A university robotics laboratory needs a rope-laying quadcopter. It flies rope round scaffold bars in a hall 10 m each way, paying it out under a set tension. Cameras track it by reflective balls, and a ground computer steers it by 2.4 GHz radio. It flies indoors at 15 to 30 °C.

Vehicles crash. A broken arm must be changed with hand tools and no soldering. A switch on board and a radio command must each stop everything that turns.

We build to order. Our workshop has mills, printers for several plastics, a press brake, welding, a lathe, a router, a sheet laser and an electronics bench. Suppliers cast, mould, forge, anodise and etch boards. We do not work carbon fibre or magnesium.

| Need | Target |
|---|---|
| Number | 10 a year |
| Across opposite propeller tips | 600 mm at most |
| Height, standing | 210 mm at most |
| Flying mass with 25 g of rope | 630 g |
| Payload, rope included | 200 g |
| Thrust, fully loaded | 1.5 times weight or more |
| Hover, fully loaded | 8 min or more |
| Battery voltage | 11.1 V, to suit the laboratory's chargers |
| Rope | 4 mm polyethylene, 7 g/m, 15 m or more |
| Tension while paying out, rope trailing | up to 3 N |
| Rope speed at 11.1 V | 1.5 m/s or more |
| Snag, sideways where the rope leaves | 7 N without damage |
| Blades to rope, trailing level behind | 25 mm or more |
| Tracking balls | three, 30 mm; 100 mm or more apart, the three distances differing by 20 mm or more |
| Landing | on a flat floor, tilted up to 15° |
| Parts and outside work | 1,500 euros each |

# The design

**What has to be lifted**

Added up piece by piece, the vehicle comes to about 720 g with 25 g of rope. That is an estimate, and it is over the 630 g aim, so I size for it. With 200 g of payload in place of the 25 g it flies at 895 g, or 8.8 N. A 3 N rope trailing level behind raises the thrust needed to √(8.8² + 3²) = 9.3 N.

**Four rotors inside 600 mm**

I take 200 mm propellers with 40 mm between neighbouring tips. The motors then stand 240 mm apart and the span is 340 + 200 = 540 mm. Ten-inch propellers with the same gap would span 670 mm.

At 8,000 rpm and a thrust coefficient of 0.11, each gives 0.11 × 1.2 × 133.3² × 0.2⁴ = 3.8 N, so 15.2 N in all. Ideal power at that thrust is 27 W. At a figure of merit of 0.6 it is 45 W, or 0.054 N m. A bought 2207 outrunner rated at 0.065 N m covers that directly. Its 1,000 rpm/V gives 11,100 rpm unloaded on 11.1 V, enough to hold 8,000 under load.

Loaded hover takes about 118 W, at 42% overall efficiency and with 5 W for the boards. That is 10.6 A, so 80% of a 2,100 mAh pack lasts 9.5 min. Six-inch propellers would cut this to about 7.3 min.

**A drum that fits under the battery**

The drum turns about the vertical centre line. Its flanges are 112 mm across and its posts 52 mm long. Laid on its side it would add about 55 mm of height and pass the 210 mm limit. A 55 mm gearmotor wholly above it would add about 40 mm and pass it too, so the gearmotor stands mostly inside the drum, in a fixed sleeve.

Six posts on a 52 mm circle give 187 mm for a turn on the first layer. Six layers of 12 to 13 turns hold about 18 m. The sixth layer's centre lies at 47.5 mm, where 3 N needs 0.14 N m against the gearmotor's rated 0.15. At 550 rpm the first layer pays out 9.17 × 0.187 = 1.7 m/s.

A 25 × 32 × 4 bearing round the sleeve and a 686 in its nose carry the rope's pull, so the gearbox shaft sees little but torque. There is no level-wind: rope is wound on by hand, and only short lengths are hauled back.

**Taking the rope past the propellers**

A bare eye beside the drum would let the rope swing up into the back rotors. Instead a nylon tube, 8 mm outside with a 5 mm bore, starts 74 mm below the arms' top face. It rises at 52° between the back rotors and ends 204 mm behind the centre, staying more than 30 mm from the blades.

The rope turns through up to about 200° on the way to trailing level behind. At a friction of 0.15, tension changes by e^0.52 = 1.7. Hauling in against 3 N at a full drum then needs about 0.24 N m, over the rating and too near the 0.25 N m peak to rely on. That limits hauling to short pulls, and at a full drum even those are to be tested.

The tube is tied to a rod between the back motor seats. A 7 N sideways snag bends the tube at 7 × 51 / 42.6 = 8 MPa; moist nylon yields at about 40. The tube's lever raises the force at the rod to between 10 and 13 N. Even square to the 6 mm rod, 13 N gives 66 MPa, against a yield of about 500, and 1.3 mm of sag.

**Arms and cage**

An arm is a sandwich 7 mm thick and 15 mm wide: 0.3 mm skins of 7075 aluminium on cedar. The skins alone give 7.2 × 10⁶ N mm², so full thrust lifts the tip 0.23 mm and stresses the skins to about 13 MPa. A solid 2 mm aluminium strip is heavier and a tenth as stiff. A 10 × 10 × 1 mm aluminium tube is stiffer, but adds about 16 g over four arms and needs separate joints at both ends.

Nylon seats replace the cedar under the motors, and aluminium sleeves take the root screws, because cedar would crush there.

Four upright ribs of 1.5 mm 7075 join roof, core, floor and drum. A rib's leg free to sway at its foot buckles at π² × 71,500 × 2.25 / (4 × 35.5²) = 315 N. A landing at ten times the loaded weight puts 90 N on one rib at most. Roof and floor carry little, so they are phenolic laminate, and the roof lets radio through to the receiver under it.

**Landing on the drum**

Separate legs would add mass and catch rope. The vehicle stands on the six screw heads under the drum instead. At 15° of tilt the flange's rim touches first and bends 6 mm at a spoke before a head reaches the floor. The spokes are 1.5 mm nylon, so that they bend at about 2% strain and spring back.

**Three balls the cameras can tell apart**

One ball stands on a stalk above the cage, one is threaded on a rod at the right and one on a rod at the front. Their centres are 123, 168 and 195 mm apart. All three are hollow prints under reflective tape.

**Power and stopping**

Four motors at 8.9 A, the spool at 2 A and the boards draw just over 38 A, taken as 39 A. A 25 C pack gives 52 A, through two 25 A fuses side by side. Transistors after the fuses feed all five drives. They conduct only while the arming switch is closed and the flight board allows it. The 5 V supply is taken ahead of them, so control survives a stop. Motor controllers sit under the arms in the downwash.

**Making ten a year**

At 1,500 euros a vehicle, no tool can be paid off over ten. So sheet parts are laser-cut or routed, round parts turned, and odd shapes such as the four different motor seats printed in nylon powder. Rods are sawn from stock tube. Motors, gearmotor, bearings, plugs and radios are bought. The core plates are 5052 aluminium, which takes pressed-in nuts and a tight bend for the battery's stop.

**Assembly and service**

Each arm is built on the bench with its rib, motor, controller and plug. It slides in from outside and takes two core screws and one foot screw. The power board goes in with the upper core plate, the flight board slides in from the right with the spool driver on it, and the drum unit comes up from below. The rods are tied on, then the battery is strapped in, the rope wound, the propellers fitted and the battery plugged in. The harness runs to keyed plugs: the arms' wires loop round the core's edge, and the spool's cable goes down the right side.

To change an arm, unplug it, cut the ties of its rods or stalk and undo three screws. The spare brings its own motor and controller, already soldered. The drum unit comes off with its plug and four screws once the guide tube's two ties are cut.

**Check against the brief**

- **Size:** met, 540 mm across the tips and 186 mm high.
- **Mass:** missed, about 720 g by estimate against 630 g. Metal where carbon would be lighter is part of the price. I see no cheap way to shed 90 g, so before release the laboratory must answer: may it fly at 720 g plus the weight of a drum brake, if thrust and hover still meet their targets?
- **Payload and thrust:** 1.7 times the loaded weight by calculation; to be tested.
- **Hover:** 9.5 min by estimate; to be tested.
- **Battery voltage:** met, a three-cell 11.1 V pack.
- **Rope length:** met, about 18 m.
- **Tension:** met for torque on every layer: paying out, tube friction takes part of the 3 N, so even a full drum needs less than 0.14 N m of the rated 0.15. Tube friction also blurs the set value, so accuracy is to be tested.
- **Rope speed:** met, 1.7 m/s on the slowest layer.
- **Snag:** tube and rod hold by calculation; the ties and bonds are to be tested.
- **Blade clearance:** met, over 30 mm.
- **Tracking balls:** met; the closest two distances differ by 27 mm.
- **Landing:** to be tested.
- **Arm change:** met.
- **15 to 30 °C:** to be tested, at full power in the downwash.
- **Radio:** 2.4 GHz sets are fitted; their reach across the 10 m hall is to be tested.
- **Both stops:** for the rotors, provided for in the circuit, whose parts are not drawn; to be tested. Missed for the drum: without current, nothing brakes the drum, and a pull on the rope keeps it turning. Before release it needs a brake that a spring closes when the drives lose their current, with a release for winding rope on by hand. It must hold at least the 0.14 N m that a 3 N rope puts on a full drum. Its place, its weight and the current that keeps it open have still to be worked out, and the model doesn't have it yet.
- **Number and cost:** ten a year needs no tooling. Cost is not worked out, and must be priced against the 1,500 euros before release; stock drives, cut sheet and tool-free prints serve it.

Weak spots still open:

- With two rotors at full thrust and two at the 0.85 N left to carry the load, they can hold at most about 2 × 0.054 × (1 − 0.85 / 3.8) / 0.204 = 0.4 N of steady sideways pull where the rope leaves, so the vehicle must keep its tail to the rope. The laboratory must say whether its flights allow that.
- The flange rim yields at an estimated 18 N, so a hard knock will set it. If landings at 15° do so too, the flange must be thinner, so that it bends as far with less strain.
- Landing shock passes through the upper flange and the thin drum bearing. Both have still to be worked out for the 90 N landing.
- Motors and controllers rely on the downwash, and a jammed propeller gives none. The controllers must therefore be set to cut the current to a stalled motor, which is still to be done.

design.py (build123d, millimetres) builds the pieces and their assembly, and ends with product, the parts list, where each made piece names the folder of its shop programs. Its other words: bodies: what moves as one, the first standing still; joins: how the copies of a body hold; joints: a tree, each at 0 in the pose drawn; cables: drawn only; order: each copy with the way it comes from, and how far; show: about six seconds of the product at work; in_place: wound, tied or threaded where it sits; yearly: how many are made in a year; spec: the ratings, loads, sizes and flows of such a product; drives: what moves each axis; tools: tool points with their payload; balances: it walks, flies, swims or balances. Part 1 of 2:

FILE: design.py
"""Rope-laying research quadcopter: four rotors on a cross frame, a slotted cage, and a driven spool underneath."""

from math import acos, asin, atan, atan2, cos, degrees, hypot, pi, radians, sin, tan

from build123d import *


# Heights are counted from the deck, the top face of the arms.
REACH = 170
ARM_ANGLES = (45, 135, 225, 315)  # back right, back left, front left, front right
BACK_RIGHT, BACK_LEFT, FRONT_LEFT, FRONT_RIGHT = ARM_ANGLES
CORNER = REACH * cos(radians(45))
CLEAR = {2: 2.2, 2.5: 2.7, 3: 3.2}  # close clearance holes
GLUE, BOND = 0.1, 0.03  # play on the diameter: of a seat for epoxy, and of a bored one for retaining compound
SINTERED_GLUE = 0.3  # the same for epoxy in a sintered bore, which is slid along its rod as printed
SLIP = 0.02  # play of a turned journal in its bearing
BUTTON_HEADS = {2.5: (4.7, 1.4, 1.5), 3: (5.7, 1.65, 2)}  # ISO 7380: head, height, key
LEAD_IN = 0.5  # at the mouth of each slot

SKIN_T, CORE_T = 0.3, 6.4
SKIN_BREAK = 0.2  # chamfer round each skin's outer face
ARM_T = CORE_T + 2 * SKIN_T
ARM_W, ARM_BLEND = 15, 25
ROOT_R, ROOT_END, ROOT_W, ROOT_TAPER = 45, 61, 23, 10
ROOT_SCREW_R, ROOT_SCREW_Y = 53, 6.5
CRUSH_D = 5
PAD_R, SEAT_START = 18, 140
PAD_HOLE_D, POCKET_D, POCKET_R = 9, 7, 12.8
LOOP_R, LOOP_W, LOOP_ANGLE = 28, 3, 50
GROOVE = 0.8  # depth of the rods' rests
TIE_ROOM = 1  # what a tie's way through a seat is wider than the tie

CORE_PLATE_T, CORE_SIDE, CORE_EAR_R = 1, 80, 60
CORE_WINDOW, PIN_WINDOW = (48, 34), (6, 47)
STRAP_BRIDGE, BAY_WINDOW = 18, (56, 22)
STOP_H, STOP_BEND_R, STOP_CORNER = 20, 1, 2  # the battery's end stop
CLINCH_HOLE_D, CLINCH_D, CLINCH_H, CLINCH_SHANK = 4.2, 6.3, 1.5, 0.9
LEAD_TIE_X, LEAD_TIE_SPAN, LEAD_SADDLE = -34, 14, (13, 10, 2)  # the saddle's length, width and nose
RIB_T, PLATE_T = 1.5, 1.5
SLOT_PLAY, LAP_PLAY = 0.2, 0.05  # of a laser-cut slot, and of the push fit of roof and floor on the ribs
RELIEF_D = 1.2  # the cutter's corner reliefs in routed slots
TOP_Z, TOP_R, TOP_WAIST, TOP_LAP_R, TOP_EAR, TOP_HOLE_D = 35.5, 28, 16.5, 22, 7, 6
BOTTOM_Z, BOTTOM_R, BOTTOM_WAIST, BOTTOM_LAP_R, BOTTOM_EAR = -39.5, 36, 25, 30, 9
BOTTOM_HOLE_D = 21
RIB_WAIST_R, RIB_INNER_R, RIB_TOE_R = 54, 41, 63
RIB_HOOK_R, RIB_FOOT_R, RIB_FOOT_Z = 14, (26.5, 34.5), -47
FOOT_SCREW_R, FOOT_SCREW_Z = 30.5, -43.5
RIB_CROWN = ((RIB_HOOK_R, 38.3), (25, 39.3), (34, 36), (41, 29), (57, 8.5), (RIB_TOE_R, 3))
RIB_ARCH = ((40, 8), (33, 23), (22, 32.5), (18, 33.5))
RIB_KNEE, RIB_SHIN_Z, RIB_BAY_Z = (RIB_TOE_R, -10.5), -35, (-30, -13)
RIB_HOLES = ((37, 26, 3.5), (42, 19, 4.5), (45.5, 11.5, 5.5), (51.5, 6, 3), (45, -17, 5), (36.5, -26, 4.5))

# Rotor motors: bought outrunners of size 2207, with 12 teeth and 14 magnets
MOTOR_D, MOTOR_H, BELL_EDGE = 27.4, 19, 4.2
NECK_D, NECK_H, NECK_COLLAR, PROP_SEAT = 6.5, 6, (10, 0.8), (8, 0.8)
MOTOR_HOLES = ((8, 0), (-8, 0), (0, 9.5), (0, -9.5))  # the 16 x 19 M3 motor foot
BASE_D, BASE_T, RING_Z = 27, 3, 3.5
BASE_WINDOW_D, BASE_WINDOW_R, LEAD_ANGLE = 5, 9.3, 135
TUBE_SEAT_D, TUBE_STEP_D, TUBE_TOP, CEILING_Z = 11, 12.4, 16.5, 17
STATOR_D, STATOR_Z, STACK, TEETH = 22, 5.5, 7, 12
YOKE_D, TOOTH_W, SHOE_T, SLOT_MOUTH = 13.2, 1.6, 0.9, 1.3
COIL_R, COIL_W, COIL_END = (6.8, 9.8), 3.3, 1.3
RING_BORE, CAP_Z, POLES, MAGNET_W, MAGNET_H, AIR_GAP = 25.8, 13, 14, 3.9, 8, 0.3
VENTS, VENT_D, VENT_R = 6, 3, 7.5
SHAFT_D, SHAFT_FOOT, SHAFT_TOP, CLIP_D, CLIP_T = 4, -2.2, 33, 7, 0.6
PROP_THREAD, PROP_FLATS, PROP_FLATS_H = 3, 3, 2.8  # two flats on the shaft drive the propeller
PROP_WASHER = (3.2, 7, 0.5)  # ISO 7089
PROP_Z = MOTOR_H + NECK_H

# Propellers, 8 x 4.5 inch; each station is radius, chord, thickness
PROP_PITCH, PROP_HUB_D, PROP_HUB_H, PROP_ROOT_ANGLE = 114, 10, 3, 26
BLADE = ((3.5, 5.5, 2.2), (12, 10, 2.2), (24, 18, 1.8), (40, 23, 1.5), (58, 22, 1.3), (76, 18, 1), (91, 12, 0.8), (100, 4, 0.5))
PROP_ANGLES = (-8, 12, -55, 60)

# Spool
SPOOL_ANGLE, POSTS, POST_R, POST_D, POST_L = 35, 6, 26, 6, 52
POST_TAP, POST_DRILL = 9, 12
FLANGE_R, RIM_W, SPOKE_W, SPOKE_ROOT_W, SPOKE_BLEND = 56, 3.5, 4.5, 7.5, 2.5
FLANGE_T = 1.5  # thin enough to bend aside in a landing on the rim, and to spring back
INNER_RING_R = (22.5, 29.5)
UPPER_FLANGE_Z, UPPER_FLANGE_BORE = -56.5, 30
LOWER_FLANGE_Z = UPPER_FLANGE_Z - POST_L - FLANGE_T
DECK = BUTTON_HEADS[3][1] - LOWER_FLANGE_Z  # it stands on the heads of the six post screws
BRACKET_D, BRACKET_H, BRACKET_SKIRT, BRACKET_WALL = 52, 5.5, 2.5, 1.5
MOUNT_R, MOUNT_BOSS_D, MOUNT_SINK, WIRE_SLOT = 15.5, 9, (6.2, 2.5), 5
MOUNT_HOLE_D = 3.4  # ISO 273 medium for M3: sintered holes meet drilled threads
LUG_T, LUG_SIDES, INSERT = 5.5, (1, -1, -1, 1), (3.5, 4)  # each lug lies on the side of its rib that leaves the other free for a driver
BEAM_W, BEAM_H, EYE_D, EYE_L, EYE_MOUTH, TRUMPET_R = 8, 7, 12, 16, 4, 3
CARRIER_D, CARRIER_LIP, CARRIER_SCREW_R, CARRIER_PRESS = 46, 1.5, 19.5, 0.06
DRUM_BEARING = (25, 32, 4, 27.4, 27.8)  # 6705
NOSE_BEARING = (6, 13, 5, 8.2, 8.6)  # 686
SNAP_GROOVE_D, SNAP_D, SNAP_T, SNAP_PLAY = 24, 27, 1.2, 0.1
NOSE_Z, SLEEVE_D, SLEEVE_BORE, SLEEVE_FLOOR = -100.5, 22.2, 20.2, 2
SLEEVE_SHOULDER_D, SLEEVE_FLANGE_D, SLEEVE_FLANGE_T, SEAT_LEAD = 27, 38, 3, 3
GEAR_D, GEARBOX_L, CAN_L, ENCODER_L = 20, 19, 31, 5
GEAR_BOSS_D, GEAR_BOSS_H, GEAR_PCD, GEAR_TAP = 10, 1.5, 17, 4
GEAR_SHAFT_D, GEAR_SHAFT_L, GEAR_FLAT, GEAR_FLAT_L = 4, 14, 1.5, 7
HUB_D, HUB_T, HUB_NECK_D, HUB_SPIGOT, HUB_FLOAT = 20, 5, 8, (7, FLANGE_T), 0.5
HUB_SCREW_R, SET_SCREW_L = 7, 6
HUB_ANGLE = 180 / POSTS  # the set screw looks out midway between two posts
SLEEVE_L = BOTTOM_Z - BRACKET_H - NOSE_Z
DRUM_BEARING_Z = UPPER_FLANGE_Z + FLANGE_T
GEAR_Z = NOSE_Z + NOSE_BEARING[2] + SLEEVE_FLOOR
HUB_Z = LOWER_FLANGE_Z + FLANGE_T
HUB_H = NOSE_Z - HUB_Z
ROPE_D, ROPE_PITCH, ROPE_TURNS, ROPE_RISE = 4, 3.9, (10, 6), 3.3
ROPE_TUCK = 200  # degrees of the inner end round a post

# Guide tube: level from the spool, up behind the back rod, and over
GUIDE_D, GUIDE_WALL, GUIDE_START = 8, 1.5, (68, -74)
GUIDE_SLOPE, GUIDE_DROP, GUIDE_RADII, GUIDE_OVERRUN, GUIDE_TAIL = 52, 25, (45, 30), 7.5, 10
CROSSING_GAP, CROSSING_SLEEVE, CROSSING_REST, CROSSING_TIES = 8.5, (8.5, 14), (6, 16), 12  # the saddle between tube and back rod

ROD_WALL = 0.5
BACK_ROD_D, BACK_ROD_OFFSET, BACK_ROD_Z, BACK_ROD_L, BACK_TIE_X = 6, 27, -6.5, 240, 111
ROD_D, SIDE_ROD_OFFSET, SIDE_ROD_Z, SIDE_ROD_ENDS, SIDE_TIES_Y = 5, 23.5, -10, (-130, 124), (-123, 112)
SADDLE_R, SADDLE_Z, FRONT_ROD_OFFSET, FRONT_ROD_Z, FRONT_TIE_AT = 70, 9, 25.5, -2, 4
SADDLE_FOOT, SADDLE_L = (12, 13, 1.2), 9
ROD_SLEEVE_D, ROD_SLEEVE_L, ROD_SLEEVE_END, ROD_OVERHANG, FRONT_REST = 7.5, 44, 2, 17, 6
MARKER_D, MARKER_WALL, MARKER_COLLAR = 30, 1, 5
FILM_T, FILM_MOUTH, FILM_LAP = 0.2, 9, (1.5, 0.15)  # retro-reflective tape, and its overlaps
FILM_SEAMS = ((60, 10), (50, 130), (70, 250))  # tilt and bearing of each
FRONT_MARKER_AT, SIDE_MARKER_Y, STALK_R, STALK_MARKER_Z = 52, 0, 47, 59
TIE_W, TIE_T, TIE_HEAD = 2.5, 1, (3.4, 4.4, 4.4)

# Battery, boards and radios
BATTERY, BATTERY_X, BATTERY_PAD = (105, 34, 24), -4, (70, 16, 2)
FLOOR_PAD, STOP_PAD = (40, 7, 4), (16, 16, 2)
LINER, LINER_Y = (46, 12, 0.5), 17.7  # keeps the soft pack off the ribs' edges
STRAP_W, STRAP_T = 12, 1
STACK_PITCH, MOUNT_D, MOUNT_H, MOUNT_STUD = (26, 45), 6, 8, 5  # a driver passes between ribs and roof to each screw
CORNER_HOLE_PITCH = 44  # the flight board's spare holes
POWER_BOARD, POWER_CORNER = (54, 54, 1.2), 4
FLIGHT_BOARD, BOARD_CORNER = (52, 52, 1), 4  # both slide out between the right-hand ribs
DRIVER_BOARD, DRIVER_X, DRIVER_PITCH, STANDOFF_H = (24, 36, 1), 15, 28, 8
ESC_BOARD, ESC_R, ESC_PARTS_H = (60, 14, 1.2), 101, 1.8
SHRINK_L, SHRINK_T, TAPE_T = 48, 0.3, 1
ESC_TAPE_T = 2  # keeps the clipped leads off the arm's skin
RADIO, RADIO_X, RADIO_ROWS, SOCKET = (24.4, 27.6, 1), -12, 22, (2.4, 20.4, 4.3)  # XBee module on 2 mm sockets
RECEIVER = (22, 28, 7)
PLUG, PLUG_AT, PLUG_TILT = (10, 13, 7.5), (-75, 6, -18), 30
SPOOL_PLUG, SPOOL_PLUG_AT = (4, 10, 6), (39, -7, -42.5)
ARM_PLUG, ARM_PLUG_AT, ARM_PIN_BACK = (9, 15, 5.4), (27.5, 16), 6.5  # XT30 (2+2), at the power board's left and right edges
ARM_WAYS = ((-0.5, 2), (4.5, 2), (-4, 0.6), (-6, 0.6))  # place and pin of plus, minus, clock and data
POWER_Z = CORE_PLATE_T + CLINCH_H
POWER_TOP = POWER_Z + POWER_BOARD[2]
FLIGHT_Z = POWER_TOP + MOUNT_H
FLIGHT_TOP = FLIGHT_Z + FLIGHT_BOARD[2]
DRIVER_Z = FLIGHT_TOP + STANDOFF_H
UNDER_CORE = -ARM_T - CORE_PLATE_T
BATTERY_Z = UNDER_CORE - BATTERY_PAD[2] - BATTERY[2] / 2
STOP_X = BATTERY_X + BATTERY[0] / 2 + STOP_PAD[2]
ESC_Z = -ARM_T - ESC_TAPE_T - SHRINK_T

# Wire pads and sockets, each on its own board
ESC_ROWS = (4.2, 0, -4.2)  # one half bridge and its lead in each
ESC_PHASE_PADS = tuple((27.5, y) for y in ESC_ROWS)
ESC_FEED_PADS = ((-27.5, 4.7), (-27.5, -4.7), (-28, 1.4), (-28, -1.4))  # plus, minus, clock, data
BATTERY_PAD_X, BATTERY_LEAD_Y = -21, 3.5  # the battery's leads lie flat on the power board
DRIVER_FEED_PADS, DRIVER_MOTOR_PADS = ((9.5, 11.4), (9.5, 15)), ((9.5, 4.2), (9.5, 7.8))
POWER_LINK, POWER_DRIVER = (-3.8, 23.5), (23, 0)
FLIGHT_LINK, FLIGHT_RECEIVER, FLIGHT_DRIVER, FLIGHT_PROGRAM = (-3.8, 22.5), (5.2, 22.5), (22.5, -3.5), (22.5, 7)
DRIVER_LINK, DRIVER_ENCODER = (8.5, -3.5), (8.5, -13)
BATTERY_LEAD_D, FEED_D, PHASE_D, SPOOL_LEAD_D, BUS_D = 3.6, 2, 1.6, 1.2, 1  # silicone wires

BASE = (Align.CENTER, Align.CENTER, Align.MIN)
HANG = (Align.CENTER, Align.CENTER, Align.MAX)


# ---------------------------------------------------------------- shared outlines

def section(*points):
    """A half section for revolving about z, from (diameter, height) corners."""
    with BuildSketch(Plane.XZ) as half:
        Polygon(*[(d / 2, z) for d, z in points], align=None)
    return half.sketch


def slot(width, routed=False, depth=30):
    """A slot that ends square on the origin and opens toward +x."""
    with BuildSketch() as cut:
        Rectangle(depth, width, align=(Align.MIN, Align.CENTER))
        if routed:
            with Locations((RELIEF_D / 2, width / 2), (RELIEF_D / 2, -width / 2)):
                Circle(RELIEF_D / 2)
    return cut.sketch


def mouths(plan, width, beyond):
    """The corners at which a plate's four diagonal slots open."""
    return [v for v in plan.vertices() if abs(abs(abs(v.X) - abs(v.Y)) / 2 ** 0.5 - width / 2) < 0.001 and hypot(v.X, v.Y) > beyond]


def wrap(circles, grow=0):
    """What a taut band encloses round circles (x, y, radius), listed anticlockwise."""
    corners = []
    for (x0, y0, r0), (x1, y1, r1) in zip(circles, circles[1:] + circles[:1]):
        side = atan2(y1 - y0, x1 - x0) - acos((r0 - r1) / hypot(x1 - x0, y1 - y0))
        corners += [(x + (r + grow) * cos(side), y + (r + grow) * sin(side)) for x, y, r in ((x0, y0, r0), (x1, y1, r1))]
    with BuildSketch() as inside:
        with BuildLine():
            for k, (_, _, r) in enumerate(circles):
                run = Line(corners[2 * k], corners[2 * k + 1])
                if r + grow:
                    TangentArc(corners[2 * k], corners[2 * k - 1], tangent=-(run % 0))
        make_face()
    return inside.sketch


def rod_and_rest(d, back):
    """The circles that a tie runs round: a rod on the origin, and the two back edges of its rest."""
    return [(0, 0, d / 2), (back - 1, 1 - d / 2, 1), (back - 1, d / 2 - 1, 1)]


def rest_section(d, back):
    with BuildSketch() as rest:
        with Locations((d / 2 - GROOVE, 0)):
            Rectangle(back - d / 2 + GROOVE, d, align=(Align.MIN, Align.CENTER))
        fillet(rest.vertices().group_by(Axis.X)[-1], 1)
    return rest.sketch


def arm_outline():
    with BuildSketch() as plan:
        Polygon((ROOT_R, -ROOT_W / 2), (ROOT_END, -ROOT_W / 2), (ROOT_END + ROOT_TAPER, -ARM_W / 2), (REACH, -ARM_W / 2),
                (REACH, ARM_W / 2), (ROOT_END + ROOT_TAPER, ARM_W / 2), (ROOT_END, ROOT_W / 2), (ROOT_R, ROOT_W / 2), align=None)
        with Locations((REACH, 0)):
            Circle(PAD_R)
        fillet(plan.vertices().filter_by(lambda v: SEAT_START < v.X < REACH), ARM_BLEND)
        fillet(plan.vertices().filter_by_position(Axis.X, ROOT_END, ROOT_END + ROOT_TAPER), ROOT_TAPER)
        fillet(plan.vertices().group_by(Axis.X)[0], 2)
    return plan.sketch


def cage_plate_outline(reach, waist, ear, lap):
    """Four ears on the diagonals with hollow sides between them, each slotted for a rib."""
    with BuildSketch() as plan:
        with BuildLine():
            for angle in ARM_ANGLES:
                tips = [Vector(reach, y).rotate(Axis.Z, a) for a, y in ((angle, -ear / 2), (angle, ear / 2), (angle + 90, -ear / 2))]
                Line(tips[0], tips[1])
                ThreePointArc(tips[1], Vector(waist, 0).rotate(Axis.Z, angle + 45), tips[2])
        make_face()
        fillet(plan.vertices(), 1)
        with PolarLocations(lap, 4, 45):
            add(slot(RIB_T + LAP_PLAY, routed=True), mode=Mode.SUBTRACT)
        chamfer(mouths(plan, RIB_T + LAP_PLAY, reach - 1), LEAD_IN)
    return plan.sketch


def core_outline(screw_hole):
    with BuildSketch() as plan:
        Rectangle(CORE_SIDE, CORE_SIDE)
        for angle in ARM_ANGLES[:2]:
            Rectangle(2 * CORE_EAR_R, ROOT_W, rotation=angle)
        fillet(plan.vertices(), 3)
        with PolarLocations(RIB_INNER_R - SLOT_PLAY, 4, 45):
            add(slot(RIB_T + SLOT_PLAY), mode=Mode.SUBTRACT)
        chamfer(mouths(plan, RIB_T + SLOT_PLAY, CORE_EAR_R - 1), 2 * LEAD_IN)
        with PolarLocations(ROOT_SCREW_R, 4, 45):
            with GridLocations(0, 2 * ROOT_SCREW_Y, 1, 2):
                Circle(screw_hole / 2, mode=Mode.SUBTRACT)
    return plan.sketch


def lower_core_outline(tongue):
    """With the tongue for the battery's stop, out to x = tongue."""
    with BuildSketch() as plan:
        add(core_outline(CLINCH_HOLE_D))
        Rectangle(tongue, STRAP_BRIDGE, align=(Align.MIN, Align.CENTER))
        fillet(plan.vertices().filter_by(lambda v: abs(v.X - CORE_SIDE / 2) < 0.01 and abs(v.Y) < STRAP_BRIDGE), 3)
        with GridLocations(0, STRAP_BRIDGE + BAY_WINDOW[1], 1, 2):
            RectangleRounded(*BAY_WINDOW, 6, mode=Mode.SUBTRACT)
    return plan.sketch


def flange_outline():
    with BuildSketch() as plan:
        Circle(FLANGE_R)
        Circle(FLANGE_R - RIM_W, mode=Mode.SUBTRACT)
        Circle(INNER_RING_R[1])
        with PolarLocations(0, POSTS):
            tip = FLANGE_R - RIM_W / 2
            Polygon((POST_R, -SPOKE_ROOT_W / 2), (tip, -SPOKE_W / 2), (tip, SPOKE_W / 2), (POST_R, SPOKE_ROOT_W / 2), align=None)
        fillet([v for w in plan.face().inner_wires() for v in w.vertices()], SPOKE_BLEND)
        with PolarLocations(POST_R, POSTS):
            Circle(CLEAR[3] / 2, mode=Mode.SUBTRACT)
    return plan.sketch


# ---------------------------------------------------------------- where rods, ties and the guide tube lie

def on_arm(angle, r=0, y=0, z=0):
    return Rot(0, 0, angle) * Pos(r, y, z)


def along(point, way, back=(0, 0, 1)):
    """A place on a rod: z runs along the rod and x points to its rest."""
    way, back = Vector(way).normalized(), Vector(back)
    return Location(Plane(point, back - way * back.dot(way), way))


def front_rod_line():
    """The front rod runs from its saddle past the front right motor, FRONT_ROD_OFFSET from the motor's axis."""
    start, motor = Vector(SADDLE_R, 0).rotate(Axis.Z, FRONT_LEFT), Vector(CORNER, -CORNER)
    turn = asin(FRONT_ROD_OFFSET / (motor - start).length)
    end = start + (motor - start).rotate(Axis.Z, -degrees(turn)) * cos(turn)
    return start + Vector(0, 0, SADDLE_Z), end + Vector(0, 0, FRONT_ROD_Z), motor - end


def guide_legs():
    """The guide tube's straights: level, rising along the back rod's far side, and the tail."""
    slope = radians(GUIDE_SLOPE)
    y, z = CORNER + BACK_ROD_OFFSET + CROSSING_GAP * sin(slope), BACK_ROD_Z - CROSSING_GAP * cos(slope)
    rise, bend = (z - GUIDE_START[1]) / sin(slope), GUIDE_RADII[0] * tan(slope / 2)
    return y - rise * cos(slope) - bend - GUIDE_START[0], rise - bend + GUIDE_OVERRUN, GUIDE_TAIL


def guide_path():
    level, rising, tail = guide_legs()
    with BuildLine(Plane.YZ) as path:
        Line((0, 0), (level, 0))
        JernArc((level, 0), (1, 0), GUIDE_RADII[0], GUIDE_SLOPE)
        slope = radians(GUIDE_SLOPE)
        foot = (level + GUIDE_RADII[0] * sin(slope), GUIDE_RADII[0] * (1 - cos(slope)))
        head = (foot[0] + rising * cos(slope), foot[1] + rising * sin(slope))
        Line(foot, head)
        JernArc(head, (cos(slope), sin(slope)), GUIDE_RADII[1], -GUIDE_SLOPE - GUIDE_DROP)
        drop = radians(GUIDE_DROP)
        lip = (head[0] + GUIDE_RADII[1] * (sin(slope) + sin(drop)), head[1] + GUIDE_RADII[1] * (cos(drop) - cos(slope)))
        PolarLine(lip, tail, -GUIDE_DROP)
    return path.wire()


FRONT_START, FRONT_END, FRONT_INWARD = front_rod_line()
FRONT_SPAN = (FRONT_END - FRONT_START).length + FRONT_TIE_AT
FRONT_ROD_L = round(FRONT_SPAN + 2 * (ROD_OVERHANG - ROD_SLEEVE_END))
FRONT_ROD = along(FRONT_START, FRONT_END - FRONT_START, (0, 0, -1))
FRONT_TIE = along(FRONT_END, FRONT_END - FRONT_START, FRONT_INWARD) * Pos(0, 0, FRONT_TIE_AT)
BACK_TIES = [along((way * BACK_TIE_X, CORNER + BACK_ROD_OFFSET, BACK_ROD_Z), (way, 0, 0)) for way in (1, -1)]
SIDE_TIES = [along((CORNER + SIDE_ROD_OFFSET, y, SIDE_ROD_Z), (0, y, 0)) for y in SIDE_TIES_Y]
BACK_ROD_STOP = BACK_ROD_L / 2 - BACK_TIE_X + 0.2  # the grooves' ends hold the back rod endways
BACK_REST, SIDE_REST = -SKIN_T - BACK_ROD_Z, -SKIN_T - SIDE_ROD_Z
STALK_Y = (RIB_T + ROD_D) / 2
STALK_L = STALK_MARKER_Z + MARKER_D / 2 - MARKER_COLLAR - CORE_PLATE_T
# Each rest: its tie's place, the rod's diameter, the rest's back, its run along the rod, and the rod's end.
RESTS = {
    BACK_RIGHT: [(BACK_TIES[0], BACK_ROD_D, BACK_REST, (-4, 12), BACK_ROD_STOP), (SIDE_TIES[1], ROD_D, SIDE_REST, (-4, 12), 13)],
    BACK_LEFT: [(BACK_TIES[1], BACK_ROD_D, BACK_REST, (-4, 12), BACK_ROD_STOP)],
    FRONT_LEFT: [],
    FRONT_RIGHT: [(SIDE_TIES[0], ROD_D, SIDE_REST, (-6, 5), 9), (FRONT_TIE, ROD_SLEEVE_D, FRONT_REST, (-5, 13), 18)],
}


# ---------------------------------------------------------------- arms

def make_arm_skin():
    """Lies on its bonded face."""
    with BuildPart() as skin:
        extrude(arm_outline(), amount=SKIN_T)
        chamfer(skin.edges().group_by(Axis.Z)[-1], SKIN_BREAK)
        with BuildSketch():
            with Locations((RIB_WAIST_R, 0)):
                add(slot(RIB_T + SLOT_PLAY), rotation=180)
            with Locations((ROOT_SCREW_R, ROOT_SCREW_Y), (ROOT_SCREW_R, -ROOT_SCREW_Y)):
                Circle((CRUSH_D + GLUE) / 2)
            with Locations((REACH, 0)):
                Circle(PAD_HOLE_D / 2)
                with Locations(*MOTOR_HOLES):
                    Circle(CLEAR[3] / 2)
        extrude(amount=SKIN_T, mode=Mode.SUBTRACT)
    return skin.part


def make_arm_core():
    with BuildPart() as core:
        with BuildSketch():
            add(arm_outline())
            Rectangle(2 * SEAT_START, 2 * ROOT_W, mode=Mode.INTERSECT)
            SlotCenterToCenter(2 * RIB_WAIST_R, RIB_T + SLOT_PLAY, mode=Mode.SUBTRACT)
            with Locations((ROOT_SCREW_R, ROOT_SCREW_Y), (ROOT_SCREW_R, -ROOT_SCREW_Y)):
                Circle((CRUSH_D + GLUE) / 2, mode=Mode.SUBTRACT)
        extrude(amount=CORE_T)
    return core.part


def make_crush_sleeve():
    with BuildPart() as sleeve:
        Cylinder(CRUSH_D / 2, ARM_T, align=BASE)
        chamfer(sleeve.edges().filter_by(GeomType.CIRCLE).sort_by(Axis.Z)[-1], 0.3)
        Hole(CLEAR[2.5] / 2)
    return sleeve.part


def motor_seat(angle):
    """The solid end of an arm's sandwich, with a loop and grooved rests where rods are tied to it."""
    to_seat = on_arm(angle, REACH).inverse()
    with BuildPart() as seat:
        with BuildSketch(Plane.XY.offset(-SKIN_T)) as plan:
            if RESTS[angle]:
                with BuildLine():
                    rim = CenterArc((0, 0), LOOP_R, -LOOP_ANGLE, 2 * LOOP_ANGLE)
                    Polyline(rim @ 0, (0, 0), rim @ 1)
                make_face()
                window = offset(amount=-LOOP_W, mode=Mode.PRIVATE)
                fillet(plan.vertices().group_by(Axis.X)[-1], 2)
                add(window, mode=Mode.SUBTRACT)
            with Locations((-REACH, 0)):
                add(arm_outline())
            with Locations((SEAT_START - REACH, 0)):
                Rectangle(REACH, 2 * ROOT_W, align=(Align.MAX, Align.CENTER), mode=Mode.SUBTRACT)
            Circle(PAD_HOLE_D / 2, mode=Mode.SUBTRACT)
            with Locations(*MOTOR_HOLES):
                Circle(CLEAR[3] / 2, mode=Mode.SUBTRACT)
            with PolarLocations(POCKET_R, 4, 45):
                Circle(POCKET_D / 2, mode=Mode.SUBTRACT)
            with Locations((-PAD_R - 2, 0)):
                SlotOverall(2 * POCKET_D, POCKET_D + 3, mode=Mode.SUBTRACT)
        extrude(amount=-CORE_T)
        for tie, d, back, run, rod_end in RESTS[angle]:
            place, band = to_seat * tie, rod_and_rest(d, back)
            extrude(place * (wrap(band, TIE_T + 0.3)), amount=(TIE_W + TIE_ROOM) / 2, both=True, mode=Mode.SUBTRACT)
            if tie is SIDE_TIES[0]:  # this tie passes close under the loop's rim, so its way is an open notch
                with Locations(place):
                    Box(back, d / 2 + LOOP_W, TIE_W + TIE_ROOM, align=(Align.MIN, Align.MAX, Align.CENTER), mode=Mode.SUBTRACT)
            extrude(place * Pos(0, 0, run[0]) * rest_section(d, back), amount=run[1] - run[0])
            with Locations(place * Pos(0, 0, rod_end)):
                Cylinder(d / 2, ROD_SLEEVE_L, align=HANG, mode=Mode.SUBTRACT)
    return seat.part


def make_back_right_seat():
    return motor_seat(BACK_RIGHT)


def make_back_left_seat():
    return motor_seat(BACK_LEFT)


def make_front_left_seat():
    return motor_seat(FRONT_LEFT)


def make_front_right_seat():
    return motor_seat(FRONT_RIGHT)


# ---------------------------------------------------------------- core and cage

def make_upper_core_plate():
    with BuildPart() as plate:
        with BuildSketch():
            add(core_outline(CLEAR[2.5]))
            with GridLocations(*STACK_PITCH, 2, 2):
                Circle(CLINCH_HOLE_D / 2, mode=Mode.SUBTRACT)
            with Locations((LEAD_TIE_X, 0)):
                with GridLocations(0, LEAD_TIE_SPAN, 1, 2):
                    Circle(CLEAR[3] / 2, mode=Mode.SUBTRACT)
            with BuildSketch(mode=Mode.SUBTRACT) as window:  # clears the arm sockets' soldered pins
                Rectangle(*CORE_WINDOW)
                with GridLocations(CORE_WINDOW[0] - PIN_WINDOW[0], 0, 2, 1):
                    Rectangle(*PIN_WINDOW)
                fillet(window.vertices(), 2.5)
        extrude(amount=CORE_PLATE_T)
    return plate.part


def make_lower_core_plate():
    """Its tongue is bent down as the stop against which the strap pulls the battery."""
    bend = STOP_X - STOP_BEND_R
    with BuildPart() as plate:
        extrude(lower_core_outline(bend), amount=CORE_PLATE_T)
        with BuildSketch(Plane.YZ.offset(bend)):
            Rectangle(STRAP_BRIDGE, CORE_PLATE_T, align=(Align.CENTER, Align.MIN))
        revolve(axis=Axis((bend, 0, -STOP_BEND_R), (0, 1, 0)), revolution_arc=90)
        with BuildSketch(Plane.YZ.offset(STOP_X)) as stop:
            with Locations((0, -STOP_BEND_R)):
                Rectangle(STRAP_BRIDGE, STOP_H - STOP_BEND_R, align=(Align.CENTER, Align.MAX))
            fillet(stop.vertices().group_by(Axis.Y)[0], STOP_CORNER)
        extrude(amount=CORE_PLATE_T)
    return plate.part


def make_lead_saddle():
    """Its origin is the upper core plate's left edge. It carries the battery's leads level with their pads, and its nose covers the edge."""
    length, width, nose = LEAD_SADDLE
    with BuildPart() as saddle:
        with BuildSketch(Plane.XZ) as side:
            Polygon((-nose, 0), (0, 0), (0, CORE_PLATE_T), (length - nose, CORE_PLATE_T), (length - nose, POWER_TOP), (-nose, POWER_TOP), align=None)
            fillet(side.vertices().group_by(Axis.X)[0].sort_by(Axis.Y)[-1], nose)
        extrude(amount=width / 2, both=True)
    return saddle.part


def make_cage_rib():
    """Drawn flat: x is the distance from the centre line and y the height above the deck. It is bonded into its arm's fork, and screwed to the spool bracket at its foot."""
    lap = PLATE_T + 2 * LAP_PLAY
    with BuildPart() as rib:
        with BuildSketch() as flat:
            with BuildLine():
                Line(RIB_CROWN[0], RIB_CROWN[1])
                ThreePointArc(*RIB_CROWN[1:4])
                Polyline(*RIB_CROWN[3:], RIB_KNEE, (RIB_FOOT_R[1], RIB_SHIN_Z), (RIB_FOOT_R[1], RIB_FOOT_Z), (RIB_FOOT_R[0], RIB_FOOT_Z),
                         (RIB_FOOT_R[0], RIB_BAY_Z[0]), (RIB_INNER_R, RIB_BAY_Z[1]), (RIB_INNER_R, CORE_PLATE_T + 2), RIB_ARCH[0])
                ThreePointArc(*RIB_ARCH[:3])
                Polyline(*RIB_ARCH[2:], (RIB_ARCH[3][0], TOP_Z + lap), (RIB_HOOK_R, TOP_Z + lap), RIB_CROWN[0])
            make_face()
            fillet(flat.vertices().group_by(Axis.Y)[0], 2)
            slots = ((RIB_WAIST_R, -ARM_T / 2, ARM_T + SLOT_PLAY, 0), (TOP_LAP_R, TOP_Z + lap / 2, lap, 180), (BOTTOM_LAP_R, BOTTOM_Z + PLATE_T - lap / 2, lap, 180))
            for r, z, width, way in slots:
                with Locations((r, z)):
                    add(slot(width), rotation=way, mode=Mode.SUBTRACT)
            lips = (RIB_HOOK_R, RIB_ARCH[3][0], RIB_FOOT_R[0], RIB_TOE_R)
            chamfer([v for v in flat.vertices() for _, z, width, _ in slots if abs(abs(v.Y - z) - width / 2) < 0.001 and round(v.X, 2) in lips], LEAD_IN)
            for r, z, d in (*RIB_HOLES, (FOOT_SCREW_R, FOOT_SCREW_Z, CLEAR[2.5])):
                with Locations((r, z)):
                    Circle(d / 2, mode=Mode.SUBTRACT)
        extrude(amount=RIB_T)
    return rib.part


def make_top_plate():
    with BuildPart() as plate:
        extrude(cage_plate_outline(TOP_R, TOP_WAIST, TOP_EAR, TOP_LAP_R), amount=PLATE_T)
        Hole(TOP_HOLE_D / 2)
    return plate.part


def make_bottom_plate():
    """The battery bay's floor, which covers the spool bracket's screws."""
    with BuildPart() as plate:
        extrude(cage_plate_outline(BOTTOM_R, BOTTOM_WAIST, BOTTOM_EAR, BOTTOM_LAP_R), amount=PLATE_T)
        Hole(BOTTOM_HOLE_D / 2)
    return plate.part


# ---------------------------------------------------------------- rotor motors

def make_motor_base():
    bore = SHAFT_D + 0.1
    with BuildPart() as base:
        revolve(section((bore, 0), (BASE_D - 0.6, 0), (BASE_D, 0.3), (BASE_D, BASE_T), (TUBE_STEP_D, BASE_T), (TUBE_STEP_D, STATOR_Z),
                        (TUBE_SEAT_D, STATOR_Z), (TUBE_SEAT_D, TUBE_TOP), (bore, TUBE_TOP)), Axis.Z)
        with BuildSketch():
            with Locations(*MOTOR_HOLES):
                Circle(3 / 2)
            with PolarLocations(BASE_WINDOW_R, 4, 45):
                Circle(BASE_WINDOW_D / 2)
            with PolarLocations(BASE_WINDOW_R, 1, LEAD_ANGLE):
                Rectangle(BASE_D, BASE_WINDOW_D, align=(Align.MIN, Align.CENTER))
        extrude(amount=BASE_T, mode=Mode.SUBTRACT)
    return base.part


def make_stator_stack():
    with BuildPart() as stack:
        with BuildSketch():
            Circle(STATOR_D / 2)
            Circle(STATOR_D / 2 - SHOE_T, mode=Mode.SUBTRACT)
            with PolarLocations(STATOR_D / 2, TEETH, 180 / TEETH):
                Rectangle(3 * SHOE_T, SLOT_MOUTH, mode=Mode.SUBTRACT)
            with PolarLocations(0, TEETH):
                Rectangle((STATOR_D - SHOE_T) / 2, TOOTH_W, align=(Align.MIN, Align.CENTER))
            Circle(YOKE_D / 2)
            Circle(TUBE_SEAT_D / 2, mode=Mode.SUBTRACT)
        extrude(amount=STACK)
    return stack.part


def make_stator_winding():
    with BuildPart() as coil:
        with BuildSketch(Plane.YZ.offset(COIL_R[0])):
            with Locations((0, STACK / 2)):
                RectangleRounded(COIL_W, STACK + 2 * COIL_END, COIL_END)
                Rectangle(TOOTH_W, STACK, mode=Mode.SUBTRACT)
        extrude(amount=COIL_R[1] - COIL_R[0])
    with BuildPart() as winding:
        with PolarLocations(0, TEETH):
            add(coil.part)
        with BuildSketch(Plane.XY.offset(-COIL_END / 4)):  # the links from coil to coil
            Circle(COIL_R[0] + 1.5)
            Circle(COIL_R[0] + 0.5, mode=Mode.SUBTRACT)
        extrude(amount=-COIL_END / 2)
    return winding.part


def make_motor_bell():
    (collar_d, collar_h), (seat_d, seat_h), magnet_bore = NECK_COLLAR, PROP_SEAT, STATOR_D + 2 * AIR_GAP
    with BuildPart() as bell:
        revolve(section((RING_BORE, RING_Z), (MOTOR_D, RING_Z), (MOTOR_D, MOTOR_H), (collar_d, MOTOR_H), (collar_d, MOTOR_H + collar_h), (NECK_D, MOTOR_H + collar_h),
                        (NECK_D, PROP_Z - 2 * seat_h), (seat_d, PROP_Z - seat_h), (seat_d, PROP_Z), (SHAFT_D, PROP_Z), (SHAFT_D, CEILING_Z),
                        (magnet_bore, CEILING_Z), (magnet_bore, CAP_Z), (RING_BORE, CAP_Z)), Axis.Z)
        fillet(bell.edges().filter_by(GeomType.CIRCLE).filter_by_position(Axis.Z, MOTOR_H, MOTOR_H).sort_by(SortBy.RADIUS)[-1], BELL_EDGE)
        with PolarLocations(VENT_R, VENTS):
            Hole(VENT_D / 2)
        with BuildSketch(Plane.XY.offset(CAP_Z)):  # magnets
            with PolarLocations(0, POLES):
                Rectangle(RING_BORE / 2, MAGNET_W, align=(Align.MIN, Align.CENTER))
            Circle(magnet_bore / 2, mode=Mode.SUBTRACT)
        extrude(amount=-MAGNET_H)
    return bell.part


def drive_section(play=0):
    with BuildSketch() as flats:
        Circle((SHAFT_D + play) / 2)
        Rectangle(2 * SHAFT_D, PROP_FLATS + play, mode=Mode.INTERSECT)
    return flats.sketch


def make_motor_shaft():
    with BuildPart() as shaft:
        revolve(section((0, SHAFT_FOOT), (SHAFT_D - 0.6, SHAFT_FOOT), (SHAFT_D, SHAFT_FOOT + 0.3), (SHAFT_D, -CLIP_T - 0.1), (CLIP_D, -CLIP_T - 0.1), (CLIP_D, -0.1),
                        (SHAFT_D, -0.1), (SHAFT_D, PROP_Z), (0, PROP_Z)), Axis.Z)
        extrude(Plane.XY.offset(PROP_Z) * drive_section(), amount=PROP_FLATS_H)
        with Locations((0, 0, SHAFT_TOP)):
            Cylinder(PROP_THREAD / 2, SHAFT_TOP - PROP_Z - PROP_FLATS_H, align=HANG)
        chamfer(shaft.edges().group_by(Axis.Z)[-1], 0.4)
    return shaft.part


def propeller(hand):
    """hand is 1 for a propeller that turns anticlockwise, seen from above."""
    with BuildPart() as blade:
        for r, chord, thick in BLADE:
            twist = min(degrees(atan(PROP_PITCH / (2 * pi * r))), PROP_ROOT_ANGLE, 2.5 * r)
            with BuildSketch(Plane((r, 0, PROP_HUB_H / 2), (0, hand * cos(radians(twist)), sin(radians(twist))), (hand, 0, 0))):
                camber = min(0.035 * chord, 0.02 * r)
                with BuildLine():
                    ThreePointArc((-chord / 2, 0), (0, camber + thick / 2), (chord / 2, 0))
                    ThreePointArc((chord / 2, 0), (0, min(camber - thick / 2, -0.05)), (-chord / 2, 0))
                make_face()
        loft()
    with BuildPart() as prop:
        Cylinder(PROP_HUB_D / 2, PROP_HUB_H, align=BASE)
        with PolarLocations(0, 2):
            add(blade.part)
        extrude(drive_section(0.05), amount=2 * PROP_HUB_H, both=True, mode=Mode.SUBTRACT)
    return prop.part


def make_anticlockwise_propeller():
    return propeller(1)


def make_clockwise_propeller():
    return propeller(-1)


# ---------------------------------------------------------------- spool

def make_spool_bracket():
    """Hangs from its origin under the bottom plate, by four lugs on the ribs' feet; its beam carries the guide tube's mouth, and its channel the motor's socket."""
    eye_y, eye_z, height = GUIDE_START[0] - EYE_MOUTH, GUIDE_START[1] - BOTTOM_Z, BRACKET_H + BRACKET_SKIRT
    plug_x, plug_y, plug_z = SPOOL_PLUG_AT
    with BuildPart() as bracket:
        Cylinder(BRACKET_D / 2, height, align=HANG)
        chamfer(bracket.edges().group_by(Axis.Z)[0], 1)
        with BuildSketch(Plane.YZ) as beam:
            post = eye_y + EYE_MOUTH
            Polygon((BRACKET_D / 2 - 2, -1), (post + BEAM_H, -1), (post + BEAM_H, eye_z), (post, eye_z), (post, -1 - BEAM_H), (BRACKET_D / 2 - 2, -1 - BEAM_H), align=None)
            fillet(beam.vertices().filter_by(lambda v: v.X > eye_y and v.Y > eye_z + 1), 5)
        extrude(amount=BEAM_W / 2, both=True)
        for angle, side in zip(ARM_ANGLES, LUG_SIDES):
            face = Plane(on_arm(angle, FOOT_SCREW_R, side * RIB_T / 2, -height / 2) * Rot(90, 0, 0))
            with BuildSketch(face) as lug:
                with Locations((height / 2, 0)):
                    Rectangle(FOOT_SCREW_R + height / 2 - BRACKET_D / 2 + 3, height, align=(Align.MAX, Align.CENTER))
                fillet(lug.vertices().group_by(Axis.X)[-1], 2)
                with Locations((0, FOOT_SCREW_Z - BOTTOM_Z + height / 2)):
                    Circle(INSERT[0] / 2, mode=Mode.SUBTRACT)
            extrude(amount=-side * LUG_T)
        with BuildSketch(Plane.YZ.offset(plug_x)):
            with Locations((plug_y, -height)):
                Rectangle(SPOOL_PLUG[1] + 2 * BRACKET_WALL + 0.4, SPOOL_PLUG[2], align=(Align.CENTER, Align.MIN))
            with Locations((plug_y, plug_z - BOTTOM_Z)):
                Rectangle(SPOOL_PLUG[1] + 0.4, SPOOL_PLUG[2], mode=Mode.SUBTRACT)
        extrude(amount=SLEEVE_FLANGE_D / 2 + 1 - plug_x)
        eye, bore, socket = Plane((0, eye_y, eye_z), (1, 0, 0), (0, 1, 0)), GUIDE_D / 2 - GUIDE_WALL, GUIDE_D / 2 + GLUE
        with Locations(eye):
            Cylinder(EYE_D / 2, EYE_L, align=BASE)
        with BuildSketch(Plane.XZ, mode=Mode.PRIVATE) as way:  # a trumpet mouth for the rope, and behind it the tube's socket
            Polygon((0, -1), (EYE_D / 2, -1), (EYE_D / 2, 0), (bore, 0), (bore, EYE_MOUTH), (socket, EYE_MOUTH),
                    (socket, EYE_L - LEAD_IN), (socket + LEAD_IN, EYE_L), (0, EYE_L), align=None)
            fillet(way.vertices().sort_by_distance((bore, 0))[0], TRUMPET_R)
        revolve(eye * way.sketch, Axis(eye.origin, eye.z_dir), mode=Mode.SUBTRACT)
        with BuildSketch():
            Circle(BRACKET_D / 2 - BRACKET_WALL)
            with PolarLocations(MOUNT_R, 4, 45):
                Circle(MOUNT_BOSS_D / 2, mode=Mode.SUBTRACT)
                Rectangle(BRACKET_D / 2 - MOUNT_R, 2 * BRACKET_WALL, align=(Align.MIN, Align.CENTER), mode=Mode.SUBTRACT)
            with Locations((BRACKET_D / 2, plug_y)):
                Rectangle(8 * BRACKET_WALL, WIRE_SLOT)
        extrude(amount=BRACKET_WALL - BRACKET_H, mode=Mode.SUBTRACT)
        with Locations((0, 0, -BRACKET_H)):
            Cylinder(SLEEVE_FLANGE_D / 2 + 0.2, BRACKET_SKIRT, align=HANG, mode=Mode.SUBTRACT)
        Cylinder(SLEEVE_D / 2, BRACKET_H, align=HANG, mode=Mode.SUBTRACT)
        with PolarLocations(MOUNT_R, 4, 45):
            CounterBoreHole(MOUNT_HOLE_D / 2, MOUNT_SINK[0] / 2, MOUNT_SINK[1], BRACKET_H)
    return bracket.part


def make_motor_sleeve():
    """Stands on its nose."""
    seat, ring = DRUM_BEARING[0] - SLIP, DRUM_BEARING_Z - NOSE_Z
    groove, shoulder, flange = ring - SNAP_T - SNAP_PLAY, ring + DRUM_BEARING[2], SLEEVE_L - SLEEVE_FLANGE_T
    nose, deep, floor = NOSE_BEARING[1] + BOND, NOSE_BEARING[2], GEAR_Z - NOSE_Z
    with BuildPart() as sleeve:
        revolve(section((nose + 0.6, 0), (SLEEVE_D - 0.8, 0), (SLEEVE_D, 0.4), (SLEEVE_D, ring - SEAT_LEAD - 1.3), (seat, ring - SEAT_LEAD), (seat, groove),
                        (SNAP_GROOVE_D, groove), (SNAP_GROOVE_D, ring), (seat, ring), (seat, shoulder), (SLEEVE_SHOULDER_D, shoulder),
                        (SLEEVE_SHOULDER_D, flange), (SLEEVE_FLANGE_D, flange), (SLEEVE_FLANGE_D, SLEEVE_L - 0.4), (SLEEVE_FLANGE_D - 0.8, SLEEVE_L),
                        (SLEEVE_BORE + 1, SLEEVE_L), (SLEEVE_BORE, SLEEVE_L - 0.5), (SLEEVE_BORE, floor), (GEAR_BOSS_D + BOND, floor),
                        (GEAR_BOSS_D + BOND, deep), (nose, deep), (nose, 0.3)), Axis.Z)
        with BuildSketch():
            with PolarLocations(GEAR_PCD / 2, 2, 90):
                Circle(CLEAR[2] / 2)
        extrude(amount=floor, mode=Mode.SUBTRACT)
        with PolarLocations(MOUNT_R, 4, 45):
            Hole(3 / 2)
    return sleeve.part


def make_bearing_ring():
    seat, width = DRUM_BEARING[1] - CARRIER_PRESS, DRUM_BEARING[2]
    top = width + CARRIER_LIP
    with BuildPart() as ring:
        revolve(section((seat + 0.6, 0), (CARRIER_D, 0), (CARRIER_D, top - 1), (CARRIER_D - 2, top), (UPPER_FLANGE_BORE, top),
                        (UPPER_FLANGE_BORE, width), (seat, width), (seat, 0.3)), Axis.Z)
        with PolarLocations(CARRIER_SCREW_R, 3, 30):
            Hole(2 / 2)
    return ring.part


def make_upper_flange():
    with BuildPart() as flange:
        with BuildSketch():
            add(flange_outline())
            Circle(UPPER_FLANGE_BORE / 2, mode=Mode.SUBTRACT)
            with PolarLocations(CARRIER_SCREW_R, 3, 30):
                Circle(CLEAR[2] / 2, mode=Mode.SUBTRACT)
        extrude(amount=FLANGE_T)
    return flange.part


def make_lower_flange():
    with BuildSketch() as windows:
        Circle(INNER_RING_R[0])
        Circle(HUB_D / 2 + 2, mode=Mode.SUBTRACT)
        with PolarLocations(0, 3):
            Rectangle(POST_R, POST_D, align=(Align.MIN, Align.CENTER), mode=Mode.SUBTRACT)
        fillet(windows.vertices(), SPOKE_BLEND)
    with BuildPart() as flange:
        with BuildSketch():
            add(flange_outline())
            add(windows.sketch, mode=Mode.SUBTRACT)
            Circle(HUB_SPIGOT[0] / 2 + 0.1, mode=Mode.SUBTRACT)
            with PolarLocations(HUB_SCREW_R, 3, HUB_ANGLE):
                Circle(CLEAR[2.5] / 2, mode=Mode.SUBTRACT)
        extrude(amount=FLANGE_T)
    return flange.part


def make_drum_post():
    with BuildPart() as post:
        Cylinder(POST_D / 2, POST_L, align=BASE)
        chamfer(post.edges().filter_by(GeomType.CIRCLE), 0.3)
        with Locations(Plane.XY.offset(POST_L), -Plane.XY):
            Hole(3 / 2, POST_TAP)
            Hole(2.5 / 2, POST_DRILL)
    return post.part


def make_drive_hub():
    """Its origin lies on the lower flange. Its journal floats endways in the nose bearing; the drum bearing locates the drum."""
    journal, bore, (spigot, spigot_h) = NOSE_BEARING[0] - SLIP, GEAR_SHAFT_D + SLIP, HUB_SPIGOT
    neck, top = HUB_H - HUB_FLOAT, HUB_H + NOSE_BEARING[2] - HUB_FLOAT
    with BuildPart() as hub:
        revolve(section((bore, -spigot_h), (spigot - 0.6, -spigot_h), (spigot, 0.3 - spigot_h), (spigot, 0), (HUB_D, 0), (HUB_D, HUB_T - 0.3), (HUB_D - 0.6, HUB_T),
                        (HUB_NECK_D, HUB_T), (HUB_NECK_D, neck), (journal, neck), (journal, top - 0.3), (journal - 0.6, top), (bore, top)), Axis.Z)
        with PolarLocations(HUB_SCREW_R, 3):
            Hole(2.5 / 2)
        with Locations(Plane((0, 0, HUB_T / 2), z_dir=(-1, 0, 0))):
            Cylinder(3 / 2, HUB_D, align=BASE, mode=Mode.SUBTRACT)
    return hub.part

def make_gearmotor():
    """Stands on its mounting face, with the shaft's side down."""
    with BuildPart() as motor:
        Cylinder(GEAR_D / 2, GEARBOX_L, align=BASE)
        chamfer(motor.edges().filter_by(GeomType.CIRCLE), 0.3)
        with Locations((0, 0, GEARBOX_L)):
            Cylinder(GEAR_D / 2 - 0.2, CAN_L, align=BASE)
        with Locations((0, 0, GEARBOX_L + CAN_L)):
            Cylinder(GEAR_D / 2 - 1, ENCODER_L, align=BASE)
        Cylinder(GEAR_BOSS_D / 2, GEAR_BOSS_H, align=HANG)
        Cylinder(GEAR_SHAFT_D / 2 + 0.05, 2 * GEAR_TAP, mode=Mode.SUBTRACT)
        with PolarLocations(GEAR_PCD / 2, 2, 90):
            Cylinder(2 / 2, GEAR_TAP, align=BASE, mode=Mode.SUBTRACT)
    return motor.part


def make_gearmotor_shaft():
    with BuildPart() as shaft:
        with Locations((0, 0, -GEAR_SHAFT_L)):
            Cylinder(GEAR_SHAFT_D / 2, GEAR_SHAFT_L + GEAR_TAP, align=BASE)
        chamfer(shaft.edges().group_by(Axis.Z)[0], 0.3)
        with Locations((-GEAR_FLAT - GEAR_SHAFT_D / 2, 0, -GEAR_SHAFT_L)):
            Box(GEAR_SHAFT_D, GEAR_SHAFT_D, GEAR_FLAT_L, align=BASE, mode=Mode.SUBTRACT)
    return shaft.part


def make_rope():
    """What is left on the drum: a layer of ten turns and six turns of a second, hanging from the upper flange."""
    inner = POST_R + (POST_D + ROPE_D) / 2
    with BuildPart() as rope:
        with BuildSketch(Plane.XZ):
            for layer, turns in enumerate(ROPE_TURNS):
                with Locations(*[(inner + layer * ROPE_RISE, -ROPE_D / 2 - 2 - (k + layer / 2) * ROPE_PITCH) for k in range(turns)]):
                    Circle(ROPE_D / 2)
            with Locations((inner + ROPE_RISE / 2, -ROPE_D / 2 - 2)):  # the turns bed into each other
                Rectangle(ROPE_RISE / 2 + 1, ROPE_TURNS[1] * ROPE_PITCH - 2, align=(Align.CENTER, Align.MAX))
        revolve(axis=Axis.Z)
        with BuildSketch(Plane.XZ):  # the inner end is only tucked round a post, so that it pulls free when the drum runs empty
            with Locations((inner - 0.1, -ROPE_D / 2 - 2 - (ROPE_TURNS[0] - 0.3) * ROPE_PITCH)):
                Circle(ROPE_D / 2 - 0.1)
        revolve(axis=Axis((POST_R, 0, 0), (0, 0, 1)), revolution_arc=ROPE_TUCK)
    return rope.part


def make_guide_tube():
    with BuildPart() as tube:
        with BuildSketch(Plane.XZ):
            Circle(GUIDE_D / 2)
            Circle(GUIDE_D / 2 - GUIDE_WALL, mode=Mode.SUBTRACT)
        sweep(path=guide_path())
    return tube.part


# ---------------------------------------------------------------- rods and markers

def rod(d, length):
    with BuildPart() as tube:
        Cylinder(d / 2, length, align=BASE)
        Hole(d / 2 - ROD_WALL)
    return tube.part


def make_back_rod():
    return rod(BACK_ROD_D, BACK_ROD_L)


def make_side_rod():
    return rod(ROD_D, SIDE_ROD_ENDS[1] - SIDE_ROD_ENDS[0])


def make_front_rod():
    return rod(ROD_D, FRONT_ROD_L)


def make_marker_stalk():
    return rod(ROD_D, STALK_L)


def make_rod_sleeve():
    """Its origin is the floor of its bore."""
    mouth = ROD_SLEEVE_L - ROD_SLEEVE_END
    with BuildPart() as sleeve:
        revolve(section((0, -ROD_SLEEVE_END), (ROD_SLEEVE_D - 1, -ROD_SLEEVE_END), (ROD_SLEEVE_D, 0.5 - ROD_SLEEVE_END), (ROD_SLEEVE_D, mouth - 0.3),
                        (ROD_SLEEVE_D - 0.6, mouth), (ROD_D + GLUE, mouth), (ROD_D + GLUE, 0), (0, 0)), Axis.Z)
    return sleeve.part


def make_rod_saddle():
    """Bonded on the front left arm; the tie passes through a tunnel under its rest."""
    place = on_arm(FRONT_LEFT, SADDLE_R).inverse() * FRONT_ROD
    with BuildPart() as saddle:
        with BuildSketch():
            RectangleRounded(*SADDLE_FOOT[:2], 2)
        extrude(amount=SADDLE_FOOT[2])
        with Locations(place * Pos(FRONT_REST - 1, 0, 0)):
            Box(SADDLE_Z - FRONT_REST + 0.5, ROD_SLEEVE_D, SADDLE_L, align=(Align.MIN, Align.CENTER, Align.CENTER))
            Box(TIE_T + 1.3, 2 * ROD_SLEEVE_D, TIE_W + 1, align=(Align.MIN, Align.CENTER, Align.CENTER), mode=Mode.SUBTRACT)
        extrude(place * rest_section(ROD_SLEEVE_D, FRONT_REST), amount=SADDLE_L / 2, both=True)
        with Locations(place):
            Cylinder(ROD_SLEEVE_D / 2, ROD_SLEEVE_L, mode=Mode.SUBTRACT)
    return saddle.part


def make_tube_saddle():
    """Its origin lies on the guide tube's axis. Its sleeve is bonded on the back rod, and the tube is tied into its groove on each side of the rod."""
    (sleeve_d, sleeve_l), (back, length) = CROSSING_SLEEVE, CROSSING_REST
    on_rod = Plane((CROSSING_GAP, 0, 0), z_dir=(0, 1, 0))
    with BuildPart() as saddle:
        extrude(rest_section(GUIDE_D, back), amount=length / 2, both=True)
        with Locations(on_rod):
            Cylinder(sleeve_d / 2, sleeve_l)
            Cylinder((BACK_ROD_D + SINTERED_GLUE) / 2, sleeve_l, mode=Mode.SUBTRACT)
        Cylinder(GUIDE_D / 2, length, mode=Mode.SUBTRACT)
    return saddle.part


def marker(through):
    """A hollow ball with a collar inside each pole; the lower one is always open."""
    r = MARKER_D / 2 - FILM_T
    with BuildPart() as ball:
        with BuildSketch(Plane.XZ):
            Circle(r)
            with BuildSketch(mode=Mode.SUBTRACT):
                Circle(r - MARKER_WALL)
                with Locations((0, r - MARKER_COLLAR / 2), (0, MARKER_COLLAR / 2 - r)):
                    Rectangle(ROD_D + SINTERED_GLUE + 2 * MARKER_WALL, MARKER_COLLAR + 4 * (not through), mode=Mode.SUBTRACT)
            with Locations((0, -MARKER_D / 2)):
                Rectangle(ROD_D + SINTERED_GLUE, MARKER_D if through else MARKER_D - MARKER_COLLAR, align=(Align.CENTER, Align.MIN), mode=Mode.SUBTRACT)
            split(bisect_by=Plane.YZ)
        revolve(axis=Axis.Z)
    return ball.part


def make_rod_marker():
    return marker(True)


def make_stalk_marker():
    return marker(False)


def marker_film(through):
    """Strips of tape wrapped round a ball, with a raised seam where they overlap."""
    r, (lap_w, lap_h) = MARKER_D / 2, FILM_LAP
    with BuildPart() as film:
        Sphere(r)
        for tilt, bearing in FILM_SEAMS:
            with Locations(Rot(0, 0, bearing) * Rot(tilt, 0, 0)):
                Cylinder(r + lap_h, lap_w)
        Sphere(r - FILM_T, mode=Mode.SUBTRACT)
        Cylinder(FILM_MOUTH / 2, 2 * MARKER_D, align=Align.CENTER if through else HANG, mode=Mode.SUBTRACT)
    return film.part


def cable_tie(circles, head_on, head_angle):
    """Drawn tight round circles, with its head on one of them."""
    x, y, r = circles[head_on]
    with BuildPart() as tie:
        extrude(wrap(circles, TIE_T), amount=TIE_W / 2, both=True)
        with Locations(Pos(x, y) * Rot(0, 0, head_angle) * Pos(r + TIE_T / 4 + TIE_HEAD[0] / 2, 0)):
            Box(*TIE_HEAD)
            with Locations((TIE_HEAD[0] / 2, 0)):
                Box(2, TIE_T + 0.3, TIE_W + 0.3, mode=Mode.SUBTRACT)
        extrude(wrap(circles), amount=TIE_HEAD[2], both=True, mode=Mode.SUBTRACT)
    return tie.part


def stalk_tie(hole):
    """Round the stalk, through one of the rib's holes and round the rib's sloping edge."""
    (r0, z0), (r1, z1) = RIB_CROWN[3:5]
    r, z, d = hole
    edge = r0 + (r1 - r0) * (z - TIE_W / 2 - z0) / (z1 - z0)
    web = min(r + (d * d / 4 - TIE_W * TIE_W / 4) ** 0.5, STALK_R - ROD_D / 2)
    return cable_tie([(STALK_R, STALK_Y, ROD_D / 2), (web, -RIB_T / 2, 0), (edge, -RIB_T / 2, 0), (edge, RIB_T / 2, 0)], 0, 60)


def battery_lead_tie():
    """Round the battery's two leads and their saddle, and through the upper core plate: the pull on the plug ends here."""
    r, web = BATTERY_LEAD_D / 2, LEAD_TIE_SPAN / 2 - (CLEAR[3] ** 2 - TIE_W ** 2) ** 0.5 / 2
    leads = [(y, POWER_TOP + r, r) for y in (BATTERY_LEAD_Y, -BATTERY_LEAD_Y)]
    return cable_tie([(-web, 0, 0), (web, 0, 0), (web, CORE_PLATE_T, 0), *leads, (-web, CORE_PLATE_T, 0)], 3, 90)


# ---------------------------------------------------------------- boards, battery and radios

def board(size, corner, screws=()):
    with BuildPart() as bare:
        with BuildSketch():
            RectangleRounded(*size[:2], corner)
            for hole in screws:
                with Locations(hole):
                    Circle(CLEAR[3] / 2, mode=Mode.SUBTRACT)
        extrude(amount=size[2])
    return bare.part


QUADRANTS = ((1, 1), (-1, 1), (-1, -1), (1, -1))  # in the order of the arms
STACK_HOLES = [(x * STACK_PITCH[0] / 2, y * STACK_PITCH[1] / 2) for x, y in QUADRANTS]
CORNER_HOLES = [(x * CORNER_HOLE_PITCH / 2, y * CORNER_HOLE_PITCH / 2) for x, y in QUADRANTS]
DRIVER_HOLES = [(0, y * DRIVER_PITCH / 2) for y in (1, -1)]
STANDOFF_HOLES = [(DRIVER_X, y) for _, y in DRIVER_HOLES]


def make_power_board():
    return board(POWER_BOARD, POWER_CORNER, STACK_HOLES)


def make_flight_board():
    return board(FLIGHT_BOARD, BOARD_CORNER, STACK_HOLES + STANDOFF_HOLES + CORNER_HOLES)


def make_spool_driver():
    return board(DRIVER_BOARD, 2, DRIVER_HOLES)


def make_motor_controller():
    return board(ESC_BOARD, 1)
